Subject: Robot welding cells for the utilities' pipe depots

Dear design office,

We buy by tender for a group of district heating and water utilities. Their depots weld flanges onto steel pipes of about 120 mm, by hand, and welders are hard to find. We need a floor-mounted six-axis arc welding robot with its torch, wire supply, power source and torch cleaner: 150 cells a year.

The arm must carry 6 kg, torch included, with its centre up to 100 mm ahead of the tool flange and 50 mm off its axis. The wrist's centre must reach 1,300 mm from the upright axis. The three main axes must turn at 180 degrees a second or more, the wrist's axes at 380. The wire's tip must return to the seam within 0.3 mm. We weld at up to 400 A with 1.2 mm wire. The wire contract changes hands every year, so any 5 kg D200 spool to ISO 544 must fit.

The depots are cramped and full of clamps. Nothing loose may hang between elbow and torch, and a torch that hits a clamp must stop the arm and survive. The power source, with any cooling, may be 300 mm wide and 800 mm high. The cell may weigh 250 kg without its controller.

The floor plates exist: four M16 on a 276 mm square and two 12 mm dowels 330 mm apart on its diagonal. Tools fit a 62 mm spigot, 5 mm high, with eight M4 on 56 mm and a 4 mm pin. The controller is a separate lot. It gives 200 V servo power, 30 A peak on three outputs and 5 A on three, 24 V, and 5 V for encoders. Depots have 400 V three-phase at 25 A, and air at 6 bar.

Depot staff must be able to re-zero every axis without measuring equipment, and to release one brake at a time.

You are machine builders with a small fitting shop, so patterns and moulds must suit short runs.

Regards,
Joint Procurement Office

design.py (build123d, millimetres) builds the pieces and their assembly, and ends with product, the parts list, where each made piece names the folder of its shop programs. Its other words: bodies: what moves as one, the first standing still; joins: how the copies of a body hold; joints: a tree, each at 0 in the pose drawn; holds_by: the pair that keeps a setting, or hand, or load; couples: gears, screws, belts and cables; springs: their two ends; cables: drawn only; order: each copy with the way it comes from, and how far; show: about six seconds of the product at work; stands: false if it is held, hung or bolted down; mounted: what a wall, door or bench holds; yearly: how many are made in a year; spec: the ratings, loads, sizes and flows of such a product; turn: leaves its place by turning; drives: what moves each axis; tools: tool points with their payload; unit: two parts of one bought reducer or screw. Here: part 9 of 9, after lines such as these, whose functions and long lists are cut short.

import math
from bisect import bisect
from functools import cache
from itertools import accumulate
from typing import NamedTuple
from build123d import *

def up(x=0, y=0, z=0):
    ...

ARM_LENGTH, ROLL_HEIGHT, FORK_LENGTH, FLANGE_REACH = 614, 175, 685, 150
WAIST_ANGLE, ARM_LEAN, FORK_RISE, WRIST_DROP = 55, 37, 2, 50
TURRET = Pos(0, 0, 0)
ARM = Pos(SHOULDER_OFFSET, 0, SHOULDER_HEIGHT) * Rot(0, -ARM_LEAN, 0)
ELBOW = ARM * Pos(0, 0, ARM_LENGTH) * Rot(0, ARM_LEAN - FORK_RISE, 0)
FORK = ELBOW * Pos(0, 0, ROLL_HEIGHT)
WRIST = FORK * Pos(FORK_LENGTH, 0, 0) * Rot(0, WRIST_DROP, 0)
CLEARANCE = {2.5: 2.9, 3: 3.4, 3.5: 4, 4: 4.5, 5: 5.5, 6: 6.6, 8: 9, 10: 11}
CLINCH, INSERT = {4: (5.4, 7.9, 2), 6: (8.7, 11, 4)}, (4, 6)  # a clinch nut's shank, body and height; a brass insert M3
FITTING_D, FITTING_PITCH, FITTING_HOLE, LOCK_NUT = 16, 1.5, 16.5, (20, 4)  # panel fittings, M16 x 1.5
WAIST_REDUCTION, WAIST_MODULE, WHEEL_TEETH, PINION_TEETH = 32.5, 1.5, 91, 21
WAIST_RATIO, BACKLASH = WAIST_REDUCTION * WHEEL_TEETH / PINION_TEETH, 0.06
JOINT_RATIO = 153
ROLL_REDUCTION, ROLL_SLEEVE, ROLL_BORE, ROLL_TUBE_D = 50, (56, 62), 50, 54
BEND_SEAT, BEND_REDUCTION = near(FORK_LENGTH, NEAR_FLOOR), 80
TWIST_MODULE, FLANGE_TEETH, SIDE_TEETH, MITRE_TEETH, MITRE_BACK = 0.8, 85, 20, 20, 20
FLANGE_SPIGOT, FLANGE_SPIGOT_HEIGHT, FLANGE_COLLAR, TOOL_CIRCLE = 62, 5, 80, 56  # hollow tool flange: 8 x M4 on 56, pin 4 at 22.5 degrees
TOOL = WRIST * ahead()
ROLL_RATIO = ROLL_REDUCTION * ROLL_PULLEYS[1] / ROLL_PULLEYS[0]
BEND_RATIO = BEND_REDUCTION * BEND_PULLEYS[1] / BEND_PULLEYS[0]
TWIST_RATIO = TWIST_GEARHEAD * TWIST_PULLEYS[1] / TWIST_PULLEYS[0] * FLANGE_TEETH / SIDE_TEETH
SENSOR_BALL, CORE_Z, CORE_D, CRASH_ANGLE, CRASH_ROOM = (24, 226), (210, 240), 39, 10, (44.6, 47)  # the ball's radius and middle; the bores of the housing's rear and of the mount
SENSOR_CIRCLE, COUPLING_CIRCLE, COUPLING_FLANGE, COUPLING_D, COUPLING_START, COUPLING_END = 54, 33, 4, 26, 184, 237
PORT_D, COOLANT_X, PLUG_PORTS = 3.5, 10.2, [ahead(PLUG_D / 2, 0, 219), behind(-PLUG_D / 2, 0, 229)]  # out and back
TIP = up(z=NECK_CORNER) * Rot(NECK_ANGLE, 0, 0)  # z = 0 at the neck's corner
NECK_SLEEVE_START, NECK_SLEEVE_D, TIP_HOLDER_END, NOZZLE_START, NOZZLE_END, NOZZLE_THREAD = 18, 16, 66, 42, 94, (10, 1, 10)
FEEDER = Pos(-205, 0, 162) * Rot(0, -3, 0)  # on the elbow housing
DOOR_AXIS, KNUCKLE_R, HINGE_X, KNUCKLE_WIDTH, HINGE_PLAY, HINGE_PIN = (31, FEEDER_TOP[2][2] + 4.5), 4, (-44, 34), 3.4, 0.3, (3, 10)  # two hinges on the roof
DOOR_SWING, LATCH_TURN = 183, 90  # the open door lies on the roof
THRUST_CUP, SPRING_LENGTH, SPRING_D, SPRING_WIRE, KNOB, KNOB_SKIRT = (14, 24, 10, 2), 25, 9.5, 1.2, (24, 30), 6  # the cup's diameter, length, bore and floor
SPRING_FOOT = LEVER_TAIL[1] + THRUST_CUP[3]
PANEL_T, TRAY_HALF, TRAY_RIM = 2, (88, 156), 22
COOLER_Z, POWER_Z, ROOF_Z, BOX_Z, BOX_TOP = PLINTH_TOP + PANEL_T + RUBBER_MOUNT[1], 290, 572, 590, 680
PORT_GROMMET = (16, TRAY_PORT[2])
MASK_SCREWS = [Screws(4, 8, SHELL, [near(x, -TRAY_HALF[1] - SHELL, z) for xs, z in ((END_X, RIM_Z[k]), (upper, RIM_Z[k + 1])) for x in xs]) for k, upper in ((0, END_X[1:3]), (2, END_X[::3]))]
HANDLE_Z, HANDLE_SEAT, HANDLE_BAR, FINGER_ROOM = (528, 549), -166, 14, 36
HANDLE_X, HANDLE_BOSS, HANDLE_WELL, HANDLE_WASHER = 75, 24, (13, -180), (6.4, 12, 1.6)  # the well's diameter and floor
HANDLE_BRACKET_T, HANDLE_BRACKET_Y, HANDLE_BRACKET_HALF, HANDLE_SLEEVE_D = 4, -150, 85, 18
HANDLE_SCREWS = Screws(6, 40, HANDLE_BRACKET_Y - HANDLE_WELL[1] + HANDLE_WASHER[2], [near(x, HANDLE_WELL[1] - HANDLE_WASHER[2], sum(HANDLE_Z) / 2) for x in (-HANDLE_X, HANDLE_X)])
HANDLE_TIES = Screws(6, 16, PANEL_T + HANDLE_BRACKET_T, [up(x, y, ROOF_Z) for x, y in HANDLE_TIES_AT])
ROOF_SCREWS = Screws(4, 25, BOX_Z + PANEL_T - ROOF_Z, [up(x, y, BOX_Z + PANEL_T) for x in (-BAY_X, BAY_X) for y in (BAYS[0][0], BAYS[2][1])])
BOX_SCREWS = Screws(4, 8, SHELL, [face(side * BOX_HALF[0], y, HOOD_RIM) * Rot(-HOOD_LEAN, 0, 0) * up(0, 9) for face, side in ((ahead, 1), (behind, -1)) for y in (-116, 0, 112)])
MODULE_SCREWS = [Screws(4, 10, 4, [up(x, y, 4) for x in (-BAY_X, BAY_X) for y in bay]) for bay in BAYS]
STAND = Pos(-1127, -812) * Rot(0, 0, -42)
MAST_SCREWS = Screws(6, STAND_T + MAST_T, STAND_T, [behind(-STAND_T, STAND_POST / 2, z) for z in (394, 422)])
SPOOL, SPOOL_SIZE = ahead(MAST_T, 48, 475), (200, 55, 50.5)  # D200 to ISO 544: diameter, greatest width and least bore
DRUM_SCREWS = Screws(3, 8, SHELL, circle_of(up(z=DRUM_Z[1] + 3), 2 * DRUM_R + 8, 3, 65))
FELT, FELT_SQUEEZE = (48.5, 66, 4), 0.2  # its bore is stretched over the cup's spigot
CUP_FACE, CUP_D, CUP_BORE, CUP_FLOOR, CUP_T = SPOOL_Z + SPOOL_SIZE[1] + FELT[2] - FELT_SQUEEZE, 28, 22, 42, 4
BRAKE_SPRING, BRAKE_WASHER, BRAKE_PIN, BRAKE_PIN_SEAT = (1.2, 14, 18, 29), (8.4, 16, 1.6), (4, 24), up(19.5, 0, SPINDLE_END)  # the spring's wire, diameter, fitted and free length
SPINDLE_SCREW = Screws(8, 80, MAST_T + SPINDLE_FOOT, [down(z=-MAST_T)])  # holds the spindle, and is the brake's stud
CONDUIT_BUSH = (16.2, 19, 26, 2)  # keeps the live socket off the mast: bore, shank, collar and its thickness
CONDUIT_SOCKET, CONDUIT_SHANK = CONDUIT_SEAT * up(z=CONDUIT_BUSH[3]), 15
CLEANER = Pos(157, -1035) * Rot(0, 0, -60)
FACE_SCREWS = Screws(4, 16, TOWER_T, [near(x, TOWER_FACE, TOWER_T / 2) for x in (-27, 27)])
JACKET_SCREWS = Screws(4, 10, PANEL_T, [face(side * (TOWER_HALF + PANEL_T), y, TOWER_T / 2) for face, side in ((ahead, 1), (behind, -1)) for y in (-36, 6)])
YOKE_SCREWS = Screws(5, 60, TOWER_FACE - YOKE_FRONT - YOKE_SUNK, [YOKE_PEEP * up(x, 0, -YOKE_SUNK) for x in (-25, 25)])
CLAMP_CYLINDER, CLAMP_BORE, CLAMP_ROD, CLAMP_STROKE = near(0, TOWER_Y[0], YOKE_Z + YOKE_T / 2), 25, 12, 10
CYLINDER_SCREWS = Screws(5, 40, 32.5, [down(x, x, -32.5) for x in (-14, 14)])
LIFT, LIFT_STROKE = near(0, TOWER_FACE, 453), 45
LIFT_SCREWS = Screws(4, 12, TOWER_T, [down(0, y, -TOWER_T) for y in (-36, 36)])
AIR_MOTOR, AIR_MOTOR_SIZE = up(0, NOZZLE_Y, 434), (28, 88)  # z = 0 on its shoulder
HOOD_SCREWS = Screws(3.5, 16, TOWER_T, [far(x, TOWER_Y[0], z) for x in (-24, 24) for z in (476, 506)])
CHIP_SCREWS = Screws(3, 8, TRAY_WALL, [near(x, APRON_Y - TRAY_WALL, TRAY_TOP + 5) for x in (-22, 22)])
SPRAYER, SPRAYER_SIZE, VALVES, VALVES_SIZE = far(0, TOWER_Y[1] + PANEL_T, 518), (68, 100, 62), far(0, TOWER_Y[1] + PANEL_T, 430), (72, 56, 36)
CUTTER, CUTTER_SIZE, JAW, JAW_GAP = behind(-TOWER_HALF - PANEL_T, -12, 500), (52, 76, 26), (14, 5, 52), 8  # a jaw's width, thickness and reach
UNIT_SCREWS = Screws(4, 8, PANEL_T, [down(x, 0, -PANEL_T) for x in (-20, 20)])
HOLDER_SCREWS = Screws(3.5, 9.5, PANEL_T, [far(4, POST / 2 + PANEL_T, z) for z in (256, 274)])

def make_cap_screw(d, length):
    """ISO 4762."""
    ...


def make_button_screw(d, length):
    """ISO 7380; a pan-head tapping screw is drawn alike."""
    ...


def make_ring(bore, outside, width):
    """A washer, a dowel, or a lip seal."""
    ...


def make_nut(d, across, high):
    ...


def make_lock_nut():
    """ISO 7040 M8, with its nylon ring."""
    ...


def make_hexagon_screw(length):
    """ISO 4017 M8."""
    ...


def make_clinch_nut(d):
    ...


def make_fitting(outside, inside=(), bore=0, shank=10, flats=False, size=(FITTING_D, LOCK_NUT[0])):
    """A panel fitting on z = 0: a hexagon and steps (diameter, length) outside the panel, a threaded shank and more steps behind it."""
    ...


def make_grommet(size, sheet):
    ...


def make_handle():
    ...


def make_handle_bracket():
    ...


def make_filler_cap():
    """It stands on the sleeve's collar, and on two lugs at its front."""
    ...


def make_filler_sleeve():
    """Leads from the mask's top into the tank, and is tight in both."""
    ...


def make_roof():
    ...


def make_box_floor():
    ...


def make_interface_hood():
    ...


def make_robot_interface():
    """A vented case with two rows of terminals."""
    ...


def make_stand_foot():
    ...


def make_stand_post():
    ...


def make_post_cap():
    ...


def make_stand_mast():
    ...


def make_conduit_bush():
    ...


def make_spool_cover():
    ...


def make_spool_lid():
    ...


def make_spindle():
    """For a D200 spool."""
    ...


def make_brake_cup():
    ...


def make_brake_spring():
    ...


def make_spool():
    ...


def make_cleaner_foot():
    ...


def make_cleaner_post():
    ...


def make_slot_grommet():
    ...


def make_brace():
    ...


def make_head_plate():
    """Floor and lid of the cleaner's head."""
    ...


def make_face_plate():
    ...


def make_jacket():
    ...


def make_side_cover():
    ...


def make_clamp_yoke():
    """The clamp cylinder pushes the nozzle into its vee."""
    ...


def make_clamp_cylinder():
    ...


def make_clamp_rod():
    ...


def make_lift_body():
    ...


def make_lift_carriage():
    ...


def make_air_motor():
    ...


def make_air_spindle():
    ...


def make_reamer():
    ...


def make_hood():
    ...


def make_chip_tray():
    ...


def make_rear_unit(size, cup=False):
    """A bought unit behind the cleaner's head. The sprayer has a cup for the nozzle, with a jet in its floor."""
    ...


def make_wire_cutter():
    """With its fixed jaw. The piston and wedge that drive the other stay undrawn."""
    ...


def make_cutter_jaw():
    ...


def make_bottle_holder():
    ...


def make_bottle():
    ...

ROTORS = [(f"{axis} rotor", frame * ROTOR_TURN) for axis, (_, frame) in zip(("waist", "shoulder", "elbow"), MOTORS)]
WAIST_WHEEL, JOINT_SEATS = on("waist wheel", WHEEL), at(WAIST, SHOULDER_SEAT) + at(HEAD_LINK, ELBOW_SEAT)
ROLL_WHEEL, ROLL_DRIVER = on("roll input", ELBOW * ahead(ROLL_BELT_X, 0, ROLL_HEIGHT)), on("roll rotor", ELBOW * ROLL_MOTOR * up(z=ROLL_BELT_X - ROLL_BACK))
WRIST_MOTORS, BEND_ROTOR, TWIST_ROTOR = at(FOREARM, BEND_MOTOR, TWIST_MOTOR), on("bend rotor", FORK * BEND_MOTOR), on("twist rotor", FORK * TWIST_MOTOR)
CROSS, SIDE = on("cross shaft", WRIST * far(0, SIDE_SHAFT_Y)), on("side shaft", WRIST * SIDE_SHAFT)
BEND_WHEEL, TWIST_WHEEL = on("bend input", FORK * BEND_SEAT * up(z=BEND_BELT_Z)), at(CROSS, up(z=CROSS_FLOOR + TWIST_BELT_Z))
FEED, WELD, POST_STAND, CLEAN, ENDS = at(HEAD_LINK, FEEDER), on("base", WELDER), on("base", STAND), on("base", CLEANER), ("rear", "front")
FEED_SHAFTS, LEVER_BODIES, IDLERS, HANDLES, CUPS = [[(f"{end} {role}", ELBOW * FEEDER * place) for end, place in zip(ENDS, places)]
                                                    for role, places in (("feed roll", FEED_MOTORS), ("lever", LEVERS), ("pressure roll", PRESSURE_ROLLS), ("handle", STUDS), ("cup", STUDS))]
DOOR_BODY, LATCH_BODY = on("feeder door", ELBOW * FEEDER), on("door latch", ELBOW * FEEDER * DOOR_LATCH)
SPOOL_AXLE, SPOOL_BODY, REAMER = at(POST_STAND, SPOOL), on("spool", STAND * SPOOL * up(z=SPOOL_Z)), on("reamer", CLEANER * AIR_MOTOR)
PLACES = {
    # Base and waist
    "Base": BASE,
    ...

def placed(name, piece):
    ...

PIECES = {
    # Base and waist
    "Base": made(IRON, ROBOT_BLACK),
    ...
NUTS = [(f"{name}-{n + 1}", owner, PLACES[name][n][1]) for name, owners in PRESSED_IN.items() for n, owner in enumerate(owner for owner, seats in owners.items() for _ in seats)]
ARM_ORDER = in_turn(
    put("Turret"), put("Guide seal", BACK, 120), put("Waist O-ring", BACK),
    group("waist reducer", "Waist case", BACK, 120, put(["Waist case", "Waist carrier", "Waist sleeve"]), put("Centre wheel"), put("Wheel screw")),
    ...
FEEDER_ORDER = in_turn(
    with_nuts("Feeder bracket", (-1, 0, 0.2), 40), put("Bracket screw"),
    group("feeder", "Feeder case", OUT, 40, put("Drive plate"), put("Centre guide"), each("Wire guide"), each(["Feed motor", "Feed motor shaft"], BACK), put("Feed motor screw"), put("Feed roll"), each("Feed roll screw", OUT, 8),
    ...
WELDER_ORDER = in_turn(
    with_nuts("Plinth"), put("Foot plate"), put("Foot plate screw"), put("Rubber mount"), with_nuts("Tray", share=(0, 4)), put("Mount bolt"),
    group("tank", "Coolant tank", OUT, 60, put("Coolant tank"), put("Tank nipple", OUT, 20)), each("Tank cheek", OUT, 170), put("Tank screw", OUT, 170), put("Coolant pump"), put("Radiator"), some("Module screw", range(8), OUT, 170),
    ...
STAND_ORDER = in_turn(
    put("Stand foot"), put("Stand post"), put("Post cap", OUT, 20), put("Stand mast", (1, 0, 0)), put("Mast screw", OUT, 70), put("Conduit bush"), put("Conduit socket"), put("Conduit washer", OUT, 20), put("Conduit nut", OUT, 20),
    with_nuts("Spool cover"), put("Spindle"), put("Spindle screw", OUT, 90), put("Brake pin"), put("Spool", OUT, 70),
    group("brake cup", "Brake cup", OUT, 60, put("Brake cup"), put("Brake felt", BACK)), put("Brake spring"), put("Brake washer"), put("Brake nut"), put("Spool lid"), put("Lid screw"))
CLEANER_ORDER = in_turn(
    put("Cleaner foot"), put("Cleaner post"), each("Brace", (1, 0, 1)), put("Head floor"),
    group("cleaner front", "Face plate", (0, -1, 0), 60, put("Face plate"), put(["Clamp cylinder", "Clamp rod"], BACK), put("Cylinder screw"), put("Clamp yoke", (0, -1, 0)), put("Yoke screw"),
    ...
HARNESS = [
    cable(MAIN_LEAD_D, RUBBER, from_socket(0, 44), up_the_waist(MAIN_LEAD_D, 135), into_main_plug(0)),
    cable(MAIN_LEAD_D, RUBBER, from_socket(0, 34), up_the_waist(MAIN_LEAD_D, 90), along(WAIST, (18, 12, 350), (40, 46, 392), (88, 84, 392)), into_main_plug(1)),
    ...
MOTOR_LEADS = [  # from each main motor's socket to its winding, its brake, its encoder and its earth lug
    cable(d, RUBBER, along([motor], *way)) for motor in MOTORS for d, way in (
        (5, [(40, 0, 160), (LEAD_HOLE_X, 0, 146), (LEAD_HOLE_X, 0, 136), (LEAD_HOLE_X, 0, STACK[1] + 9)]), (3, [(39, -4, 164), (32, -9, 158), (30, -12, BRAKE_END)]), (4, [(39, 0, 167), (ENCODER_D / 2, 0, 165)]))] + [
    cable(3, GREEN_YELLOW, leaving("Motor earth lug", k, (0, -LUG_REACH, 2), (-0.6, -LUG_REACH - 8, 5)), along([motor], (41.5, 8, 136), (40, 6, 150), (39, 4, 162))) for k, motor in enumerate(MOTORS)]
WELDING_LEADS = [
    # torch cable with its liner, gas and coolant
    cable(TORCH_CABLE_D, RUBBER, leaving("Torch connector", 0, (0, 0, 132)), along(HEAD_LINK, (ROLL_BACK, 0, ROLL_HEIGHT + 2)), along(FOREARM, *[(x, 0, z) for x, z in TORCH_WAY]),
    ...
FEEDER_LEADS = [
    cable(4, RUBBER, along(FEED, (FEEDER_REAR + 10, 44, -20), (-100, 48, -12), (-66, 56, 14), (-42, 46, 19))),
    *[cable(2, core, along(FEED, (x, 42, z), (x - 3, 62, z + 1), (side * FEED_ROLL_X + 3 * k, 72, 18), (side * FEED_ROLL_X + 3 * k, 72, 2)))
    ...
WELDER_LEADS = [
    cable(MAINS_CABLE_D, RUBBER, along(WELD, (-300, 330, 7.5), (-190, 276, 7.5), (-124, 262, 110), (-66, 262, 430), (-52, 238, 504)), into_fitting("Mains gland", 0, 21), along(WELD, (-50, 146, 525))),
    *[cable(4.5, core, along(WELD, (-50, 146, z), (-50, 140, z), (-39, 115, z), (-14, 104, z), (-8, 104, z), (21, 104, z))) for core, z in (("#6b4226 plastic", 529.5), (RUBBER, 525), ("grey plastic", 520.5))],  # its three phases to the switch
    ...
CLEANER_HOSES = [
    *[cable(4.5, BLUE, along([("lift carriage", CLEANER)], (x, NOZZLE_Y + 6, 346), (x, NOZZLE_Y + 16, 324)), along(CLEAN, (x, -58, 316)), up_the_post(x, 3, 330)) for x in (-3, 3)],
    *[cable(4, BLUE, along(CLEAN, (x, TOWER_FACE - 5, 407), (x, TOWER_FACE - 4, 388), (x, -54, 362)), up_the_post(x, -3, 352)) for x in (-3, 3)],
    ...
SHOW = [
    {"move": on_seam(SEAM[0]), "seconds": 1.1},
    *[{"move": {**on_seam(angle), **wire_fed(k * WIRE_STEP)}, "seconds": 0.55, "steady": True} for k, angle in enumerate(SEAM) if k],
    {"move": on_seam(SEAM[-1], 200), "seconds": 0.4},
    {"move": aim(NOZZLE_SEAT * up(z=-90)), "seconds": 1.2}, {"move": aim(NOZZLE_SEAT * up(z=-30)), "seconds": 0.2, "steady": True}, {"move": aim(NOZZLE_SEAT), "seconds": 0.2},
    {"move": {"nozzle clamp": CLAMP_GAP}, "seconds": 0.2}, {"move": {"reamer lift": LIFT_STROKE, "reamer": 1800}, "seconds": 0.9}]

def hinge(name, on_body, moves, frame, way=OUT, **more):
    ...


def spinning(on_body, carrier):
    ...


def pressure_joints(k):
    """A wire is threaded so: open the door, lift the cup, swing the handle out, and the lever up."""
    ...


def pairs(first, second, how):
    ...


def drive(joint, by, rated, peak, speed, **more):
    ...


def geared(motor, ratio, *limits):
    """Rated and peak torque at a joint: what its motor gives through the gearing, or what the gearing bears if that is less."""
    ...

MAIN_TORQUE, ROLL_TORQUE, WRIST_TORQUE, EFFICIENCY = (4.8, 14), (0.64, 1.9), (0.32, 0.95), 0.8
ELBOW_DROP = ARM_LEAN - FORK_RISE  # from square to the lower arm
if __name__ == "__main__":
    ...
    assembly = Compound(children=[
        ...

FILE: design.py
        *placed("Deck grommet", make_grommet(PORT_GROMMET, 2 * PANEL_T)),  # Deck grommet
        *placed("Roof grommet", make_grommet(PORT_GROMMET, PANEL_T)),  # Roof grommet
        *placed("Mask screw", make_cap_screw(*MASK_SCREWS[0][:2])),  # Mask screw
        *placed("Priming key", make_ring(0, 12, 1)),  # Priming key
        *placed("Filler sleeve", make_filler_sleeve()),  # Filler sleeve
        *placed("Filler cap", make_filler_cap()),  # Filler cap
        *placed("Handle", make_handle()),  # Handle
        *placed("Handle screw", make_cap_screw(*HANDLE_SCREWS[:2])),  # Handle screw
        *placed("Handle washer", make_ring(*HANDLE_WASHER)),  # Handle washer
        *placed("Handle sleeve", make_ring(CLEARANCE[6], HANDLE_SLEEVE_D, HANDLE_BRACKET_Y - HANDLE_SEAT)),  # Handle sleeve
        *placed("Handle bracket", make_handle_bracket()),  # Handle bracket
        *placed("Handle tie screw", make_cap_screw(*HANDLE_TIES[:2])),  # Handle tie screw
        *placed("Handle tie nut", make_nut(6, 10, 5.2)),  # Handle tie nut
        *placed("Roof", make_roof()),  # Roof
        *placed("Roof spacer", make_ring(4.5, 8, BOX_Z - PANEL_T - ROOF_Z)),  # Roof spacer
        *placed("Box floor", make_box_floor()),  # Box floor
        *placed("Roof screw", make_cap_screw(*ROOF_SCREWS[:2])),  # Roof screw
        *placed("Robot interface", make_robot_interface()),  # Robot interface
        *placed("Interface screw", make_button_screw(*MODULE_SCREWS[1][:2])),  # Interface screw
        *placed("Interface hood", make_interface_hood()),  # Interface hood
        *placed("Hood screw", make_button_screw(*BOX_SCREWS[:2])),  # Hood screw
        *placed("Stand foot", make_stand_foot()),  # Stand foot
        *placed("Stand post", make_stand_post()),  # Stand post
        *placed("Post cap", make_post_cap()),  # Post cap
        *placed("Stand mast", make_stand_mast()),  # Stand mast
        *placed("Mast screw", make_cap_screw(*MAST_SCREWS[:2])),  # Mast screw
        *placed("Conduit socket", make_fitting([(12, 8), (15, 22)], bore=2.5, shank=CONDUIT_SHANK)),  # Conduit socket
        *placed("Conduit bush", make_conduit_bush()),  # Conduit bush
        *placed("Conduit washer", make_ring(CONDUIT_BUSH[0], *CONDUIT_BUSH[2:])),  # Conduit washer
        *placed("Conduit nut", make_nut(FITTING_D, *LOCK_NUT)),  # Conduit nut
        *placed("Spool cover", make_spool_cover()),  # Spool cover
        *placed("Spool lid", make_spool_lid()),  # Spool lid
        *placed("Lid screw", make_button_screw(*DRUM_SCREWS[:2])),  # Lid screw
        *placed("Spindle", make_spindle()),  # Spindle
        *placed("Spindle screw", make_hexagon_screw(SPINDLE_SCREW.length)),  # Spindle screw
        *placed("Spool", make_spool()),  # Spool
        *placed("Brake felt", make_ring(*FELT)),  # Brake felt
        *placed("Brake cup", make_brake_cup()),  # Brake cup
        *placed("Brake pin", make_ring(0, *BRAKE_PIN)),  # Brake pin
        *placed("Brake spring", make_brake_spring()),  # Brake spring
        *placed("Brake washer", make_ring(*BRAKE_WASHER)),  # Brake washer
        *placed("Brake nut", make_lock_nut()),  # Brake nut
        *placed("Cleaner foot", make_cleaner_foot()),  # Cleaner foot
        *placed("Cleaner post", make_cleaner_post()),  # Cleaner post
        *placed("Slot grommet", make_slot_grommet()),  # Slot grommet
        *placed("Brace", make_brace()),  # Brace
        *placed("Head floor", make_head_plate()),  # Head floor
        *placed("Head lid", make_head_plate()),  # Head lid
        *placed("Face plate", make_face_plate()),  # Face plate
        *placed("Face screw", make_button_screw(*FACE_SCREWS[:2])),  # Face screw
        *placed("Jacket", make_jacket()),  # Jacket
        *placed("Side cover", make_side_cover()),  # Side cover
        *placed("Jacket screw", make_button_screw(*JACKET_SCREWS[:2])),  # Jacket screw
        *placed("Clamp yoke", make_clamp_yoke()),  # Clamp yoke
        *placed("Yoke screw", make_cap_screw(*YOKE_SCREWS[:2])),  # Yoke screw
        *placed("Clamp cylinder", make_clamp_cylinder()),  # Clamp cylinder
        *placed("Clamp rod", make_clamp_rod()),  # Clamp rod
        *placed("Cylinder screw", make_cap_screw(*CYLINDER_SCREWS[:2])),  # Cylinder screw
        *placed("Lift body", make_lift_body()),  # Lift body
        *placed("Lift carriage", make_lift_carriage()),  # Lift carriage
        *placed("Lift screw", make_cap_screw(*LIFT_SCREWS[:2])),  # Lift screw
        *placed("Air motor", make_air_motor()),  # Air motor
        *placed("Air motor spindle", make_air_spindle()),  # Air motor spindle
        *placed("Reamer", make_reamer()),  # Reamer
        *placed("Reamer hood", make_hood()),  # Reamer hood
        *placed("Reamer hood screw", make_button_screw(*HOOD_SCREWS[:2])),  # Reamer hood screw
        *placed("Chip tray", make_chip_tray()),  # Chip tray
        *placed("Chip tray screw", make_button_screw(*CHIP_SCREWS[:2])),  # Chip tray screw
        *placed("Sprayer", make_rear_unit(SPRAYER_SIZE, True)),  # Sprayer
        *placed("Valve block", make_rear_unit(VALVES_SIZE)),  # Valve block
        *placed("Wire cutter", make_wire_cutter()),  # Wire cutter
        *placed("Cutter jaw", make_cutter_jaw()),  # Cutter jaw
        *placed("Unit screw", make_button_screw(*UNIT_SCREWS[:2])),  # Unit screw
        *placed("Bottle holder", make_bottle_holder()),  # Bottle holder
        *placed("Holder screw", make_button_screw(*HOLDER_SCREWS[:2])),  # Holder screw
        *placed("Bottle", make_bottle()),  # Bottle
        *placed("Small clinch nut", make_clinch_nut(4)),  # Small clinch nut
        *placed("Large clinch nut", make_clinch_nut(6)),  # Large clinch nut
        *placed("Insert", make_ring(3, INSERT[0], -INSERT[1])),  # Insert
    ])

product = {
    "name": "Six-axis hollow-wrist welding robot with feeder, power source, spool stand and torch cleaner",
    "yearly": 150,
    "pieces": {name: card if "bought" in card else {"folder": name.lower().replace(" ", "_"), **card} for name, card in PIECES.items()},
    "bodies": {body: [f"{name}-{n + 1}" for name, places in PLACES.items() for n, (owner, _) in enumerate(places) if owner == body] for body in dict.fromkeys(b for places in PLACES.values() for b, _ in places)},
    "joins": [
        # Stator and rotor are shrunk in. The bearings have C3 clearance, for their tight seats; the shafts' seats are k5 and drawn at their nominal size
        *pairs("Stator", "Motor housing", "press"), *pairs("Rotor", "Motor shaft", "press"),
        *pairs("Front bearing inner ring", "Motor shaft", "press"), *pairs("Rear bearing inner ring", "Motor shaft", "press"), *pairs("Motor seal", "Front shield", "press"),
        *pairs("Front bearing outer ring", "Front shield", "press"), *pairs("Stator pin", "Motor housing", "press"),
        *pairs("Motor plug", "Motor socket", "press"),  # plugs slide in on a key and are locked by their ring
        *[[f"Servo plug-{n + 1}", f"{axis} motor-1", "press"] for n, axis in enumerate(("Roll", "Bend", "Twist"))],
        ["Stop pin-1", "Turret-1", "press"], ["Stop bush-1", "Stop pin-1", "press"], ["Guide seal-1", "Turret-1", "press"], ["Flange seal-1", "Flange housing-1", "press"], ["Roll tube-1", "Roll output-1", "press"], *pairs("Grommet", "Window cover", "snap"), *pairs("Hose clip", "Grommet", "clamp"),
        ["Trunnion bearing inner ring-1", "Trunnion-1", "press"], ["Trunnion bearing outer ring-1", "Wrist body-1", "press"],
        *[[f"Cross bearing {side} ring-{n}", owner, "press"] for n in (1, 2) for side, owner in (("outer", "Trunnion-1"), ("inner", "Cross shaft-1"))],
        ["Side front bearing outer ring-1", "Wrist body-1", "press"], *[[f"Side {end} bearing inner ring-1", "Side shaft-1", "press"] for end in ("front", "rear")],
        ["Mitre pin-1", "Cross shaft-1", "press"], ["Mitre pin-2", "Side shaft-1", "press"], *pairs("Mitre pin", "Mitre gear", "press"), ["Liner seal-1", "Wrist body-1", "press"],
        ["Flange liner-1", "Tool flange-1", "press"], ["Flange gear-1", "Flange liner-1", "press"], ["Tool pin-1", "Tool flange-1", "press"],
        *[[f"Torch pin-{n + 1}", f"{owner}-1", "press"] for n, owner in enumerate(("Torch adapter", "Torch mount", "Neck foot"))],
        # The jacket's ends are silver-soldered while it is bare. The copper seams are tin-silver, from rings melted by induction at 240 C, which PEEK bears; the coolant keeps them cool in use
        ["Neck foot-1", "Neck-1", "solder"], ["Neck sleeve-1", "Neck-1", "solder"], *[[f"{tube} tube-1", "Neck plug-1", "solder"] for tube in ("Core", "Baffle", "Conductor")],
        *[[f"{tube} tube-1", "Tip holder-1", "solder"] for tube in ("Core", "Conductor")],
        ["Foot bush-1", "Neck foot-1", "press"], ["Conductor tube-1", "Foot bush-1", "press"], ["Tip bush-1", "Neck sleeve-1", "press"], ["Conductor tube-1", "Tip bush-1", "press"],
        *[[f"Sleeve clamp-{n}", f"Hose sleeve-{m}", "clamp"] for n in (1, 2) for m in (1, 2)],
        ["Keypad-1", "Feeder case-1", "glue"], ["Keypad-2", "Feeder case-1", "glue"], ["Control panel-1", "Power mask-1", "glue"], ["Deck grommet-1", "Tray-2", "snap"], ["Roof grommet-1", "Tray-4", "snap"], ["Roof grommet-2", "Roof-1", "snap"],
        ["Slot grommet-1", "Cleaner post-1", "snap"], ["Centre guide-1", "Drive plate-1", "snap"], *[[f"Wire guide-{n}", "Drive plate-1", "press"] for n in (1, 2)], ["Bottle-1", "Bottle holder-1", "rests"],
        ["Lever stop pin-1", "Drive plate-1", "press"], *[[f"{pin} pin-{n}", owner, "press"] for n in (1, 2) for pin, owner in (("Eye", "Drive plate-1"), ("Hinge", "Feeder case-1"))],
        ["Filler sleeve-1", "Coolant tank-1", "press"], ["Filler sleeve-1", "Cooler mask-1", "press"], ["Filler cap-1", "Filler sleeve-1", "press"], *[[f"Tank nipple-{n}", "Coolant tank-1", "press"] for n in (1, 2)],
        ["Priming key-1", "Cooler mask-1", "glue"], ["Brake pin-1", "Spindle-1", "press"], ["Post cap-1", "Stand post-1", "press"],
        ["Earth stud-1", "Connector plate-1", "press"], ["Earth stud-2", "Rear panel-1", "press"], ["Earth stud-3", "Tray-3", "press"],
        *[[nut, owner, "press"] for nut, owner, _ in NUTS],  # the brass inserts go in hot
        # Set screws, and all screws in the arm and on turning parts, are also held by thread-locking compound
        # MIG fillet welds
        ["Board shelf-1", "Connector plate-1", "weld"], ["Stand post-1", "Stand foot-1", "weld"], ["Cleaner post-1", "Cleaner foot-1", "weld"], ["Head floor-1", "Cleaner post-1", "weld"],
        *[[f"Brace-{n + 1}", other, "weld"] for n in range(4) for other in ("Cleaner post-1", "Cleaner foot-1")],
    ],

    "joints": [
        hinge("waist", "base", "turret", TURRET, range=[-170 - WAIST_ANGLE, 170 - WAIST_ANGLE]),
        hinge("shoulder", "turret", "lower arm", ARM, (0, 1, 0), range=[ARM_LEAN - 90, ARM_LEAN + 155]),
        # The bare arm's range from square to the lower arm. While the feeder is fitted, the controller ends the upward swing at 80, short of the harness
        hinge("elbow", "lower arm", "elbow housing", ELBOW, (0, 1, 0), range=[-150 - ELBOW_DROP, 85 - ELBOW_DROP]),
        hinge("roll", "elbow housing", "forearm", FORK, (1, 0, 0), range=[-150, 150]),
        hinge("bend", "forearm", "wrist", WRIST, (0, 1, 0), range=[-90 - WRIST_DROP, 135 - WRIST_DROP]),
        hinge("twist", "wrist", "flange", TOOL, range=[-210, 210]),
        {**hinge("crash", "flange", "torch neck", TOOL * up(z=SENSOR_BALL[1])), "type": "ball", "holds_by": ["Collision sensor-1", "Sensor core-1"],
         "range": {"tilt": [-CRASH_ANGLE, CRASH_ANGLE], "lean": [-CRASH_ANGLE, CRASH_ANGLE], "turn": [-1, 1]}},
        spinning("turret", WAIST_WHEEL), spinning("turret", ROTORS[:1]), spinning("turret", ROTORS[1:2]), spinning("elbow housing", ROTORS[2:]),
        spinning("elbow housing", ROLL_WHEEL), spinning("elbow housing", ROLL_DRIVER), spinning("forearm", BEND_WHEEL), spinning("forearm", BEND_ROTOR),
        spinning("wrist", SIDE), spinning("wrist", CROSS), spinning("forearm", TWIST_ROTOR),
        *[spinning("elbow housing", [roll]) for roll in FEED_SHAFTS], *[spinning(lever, [roll]) for (lever, _), roll in zip(LEVER_BODIES, IDLERS)],
        hinge("feeder door", "elbow housing", "feeder door", ELBOW * FEEDER * up(0, *DOOR_AXIS), (-1, 0, 0), range=[0, DOOR_SWING], after={"door latch": LATCH_TURN}, holds_by=["Latch cam-1", "Feeder case-1"]),
        hinge("door latch", "feeder door", "door latch", LATCH_BODY[0][1], holds_by=["Door latch-1", "Latch cam-1"]),
        *[joint for k in range(2) for joint in pressure_joints(k)], {**spinning("base", SPOOL_BODY), "holds_by": ["Brake felt-1", "Spool-1"]},
        {**hinge("nozzle clamp", "base", "clamp rod", CLEANER * CLAMP_CYLINDER, range=[0, CLAMP_STROKE]), "type": "slide"},
        {**hinge("reamer lift", "base", "lift carriage", CLEANER * AIR_MOTOR, range=[0, LIFT_STROKE]), "type": "slide"}, spinning("lift carriage", REAMER),
        {**hinge("wire cutter", "base", "cutter jaw", CLEANER * CUTTER, (-1, 0, 0), range=[0, JAW_GAP]), "type": "slide"},
    ],
    "couples": [
        {"follows": "waist wheel", "drive": "waist", "ratio": WAIST_REDUCTION, "between": ["Waist sleeve-1", "Waist carrier-1"], "unit": True},
        {"follows": "waist rotor", "drive": "waist wheel", "ratio": -WHEEL_TEETH / PINION_TEETH, "between": ["Waist pinion-1", "Centre wheel-1"]},
        *[{"follows": f"{axis} rotor", "drive": axis, "ratio": way * JOINT_RATIO, "between": [f"Joint input gear-{n}", f"Joint output-{n}"], "unit": True} for axis, way, n in (("shoulder", 1, 1), ("elbow", -1, 2))],
        {"follows": "roll input", "drive": "roll", "ratio": -ROLL_REDUCTION, "between": ["Roll wave generator-1", "Roll output-1"], "unit": True},
        {"follows": "roll rotor", "drive": "roll input", "between": ["Roll motor pulley-1", "Roll pulley-1"], "belt": "Roll belt-1"},
        {"follows": "bend input", "drive": "bend", "ratio": BEND_REDUCTION, "between": ["Bend wave generator-1", "Bend output-1"], "unit": True},
        {"follows": "bend rotor", "drive": "bend input", "between": ["Motor pulley-1", "Bend pulley-1"], "belt": "Bend belt-1"},
        {"follows": "side shaft", "drive": "twist", "ratio": -FLANGE_TEETH / SIDE_TEETH, "between": ["Side shaft-1", "Flange gear-1"]},
        {"follows": "cross shaft", "drive": "side shaft", "ratio": -1, "between": ["Mitre gear-1", "Mitre gear-2"]},
        {"follows": "twist rotor", "drive": "cross shaft", "between": ["Motor pulley-2", "Twist pulley-1"], "belt": "Twist belt-1"},
        *[{"follows": f"{end} pressure roll", "drive": f"{end} feed roll", "between": [f"Pressure roll-{n + 1}", f"Feed roll-{n + 1}"], "friction": True} for n, end in enumerate(ENDS)],  # through the wire
    ],
    "drives": [
        drive("waist", ["Stator-1", "Rotor-1"], *geared(MAIN_TORQUE, WAIST_RATIO, 490, 1225), 230),
        drive("shoulder", ["Stator-2", "Rotor-2"], *geared(MAIN_TORQUE, JOINT_RATIO, 620, 1550), 200), drive("elbow", ["Stator-3", "Rotor-3"], *geared(MAIN_TORQUE, JOINT_RATIO, 620, 1550), 230),
        drive("roll", ["Roll motor-1", "Roll motor shaft-1"], *geared(ROLL_TORQUE, ROLL_RATIO, 76, 216), 430), drive("bend", ["Bend motor-1", "Bend motor shaft-1"], *geared(WRIST_TORQUE, BEND_RATIO, 22, 56), 430),
        drive("twist", ["Twist motor-1", "Twist motor shaft-1"], *geared(WRIST_TORQUE, TWIST_RATIO, 6, 12), 630, **{"with": "bend"}),
        *[drive(f"{end} feed roll", [f"Feed motor-{n + 1}", f"Feed motor shaft-{n + 1}"], 1, 2.5, 1500, brake=False) for n, end in enumerate(ENDS)],
        drive("nozzle clamp", ["Clamp cylinder-1", "Clamp rod-1"], 265, 295, 100, brake=False), drive("reamer lift", ["Lift body-1", "Lift carriage-1"], 54, 60, 60, brake=False),
        drive("reamer", ["Air motor-1", "Air motor spindle-1"], 2, 4, 3900, brake=False), drive("wire cutter", ["Wire cutter-1", "Cutter jaw-1"], 1100, 1200, 40, brake=False),
    ],
    "tools": [{"on": "Tool flange-1", "at": list((TOOL * up(z=FLANGE_REACH)).position), "payload_kg": 6}],
    "springs": [{"copy": f"Pressure spring-{n + 1}", "from": [cup, list((frame * up(z=SPRING_FOOT)).position)], "to": [handle, list((frame * up(z=SPRING_FOOT + SPRING_LENGTH)).position)]}
                for n, ((cup, _), (handle, frame)) in enumerate(zip(CUPS, HANDLES))] + [
        {"copy": "Brake spring-1", **{end: ["base", list((STAND * SPOOL * up(z=CUP_FLOOR + z)).position)] for end, z in (("from", 0), ("to", BRAKE_SPRING[2]))}}],
    # Supplies
    #   200 V three-phase servo outputs of the controller, which has its own cabinet with the stop button and contactors: 30 A peak each for waist, shoulder and elbow (14 Nm takes 28 A; 5,865 rpm gives 177 V), 5 A each for roll, bend and twist
    #   24 V 3 A, behind the contactor that the stop button drops: through a fuse on the base board to each brake, and back to a switch of its own in the controller, so that each can be released alone; a 33 V suppressor lies across each coil
    #   5 V from its encoder inputs, and 3.6 V from the battery box through the base board while it is off (0.17 mA, 12 years): the six encoders, which report a low cell
    #   3 x 400 V 25 A mains, 4 mm2: gland, switch with circuit breaker, inverter; its earth core to the stud in the inverter's tray and on to the rear panel's; from there transformer, choke and the weld sockets (400 A), and 24 V 10 A for the three fans, pump, control panel, interface and feeder
    #   6 bar air and 24 V from the controller: the cleaner's valve block, and from it the clamp, the lift, the air motor, the sprayer and the wire cutter
    #   earth: from both harness sockets to the connector plate's stud, and in each hybrid cable to its motor's frame
    #   weld plus: 95 mm2 to the feeder's socket, outlet bracket, torch connector, torch cable, neck plug, core and conductor tubes, tip holder and contact tip.
    #   The drive insulator, the neck's bushes and insulation, the torch adapter and the conduit's bush keep it and the wire off robot and stand
    # Loads
    #   waist, shoulder, elbow: one hybrid cable each (motor, earth, brake, encoder) from the first harness socket; roll, bend, twist: likewise from the second
    #   collision sensor: its lead along the torch cable, through the feeder and the user cable to the controller's stop input
    #   arc on and off, set values, arc established and stop: from the controller through the rear panel's second control socket to the interface, and on to the inverter
    #   feed motors with their encoders, gas valve and keys: the feeder board, fed by the control lead through the hose package and the junction block
    #   flow switch with its thermostat, and the heat sink's thermostat: in series in the inverter's enable input, so that no arc is struck or kept without cool, flowing coolant; the priming key runs the pump alone
    "cables": HARNESS + MOTOR_LEADS + WELDING_LEADS + FEEDER_LEADS + WELDER_LEADS + CLEANER_HOSES,
    "order": ARM_ORDER + FEEDER_ORDER + WELDER_ORDER + STAND_ORDER + CLEANER_ORDER,
    "show": SHOW,
    "stands": False,
    "mounted": ["Base-1", "Plinth-1", "Stand foot-1", "Cleaner foot-1"],  # the plinth stands by its weight, and only the others are bolted down
    "spec": {"grams": 208000, "volts": 400, "watts": 16000, "mates": [["Tool flange-1", f"PCD {TOOL_CIRCLE}"]],
             "flows": [{"of": "argon shielding gas", "bar": 0.5, "in": list((TOOL * up(z=COUPLING_START + 2)).position), "out": list((TOOL * TIP * up(z=NOZZLE_END - 1)).position), "bore": 1.5},
                       {"of": "water", "bar": 3.5, **{mouth: list((TOOL * up(x, 0, COUPLING_START + 2)).position) for mouth, x in (("in", COOLANT_X), ("out", -COOLANT_X))}}]},
}
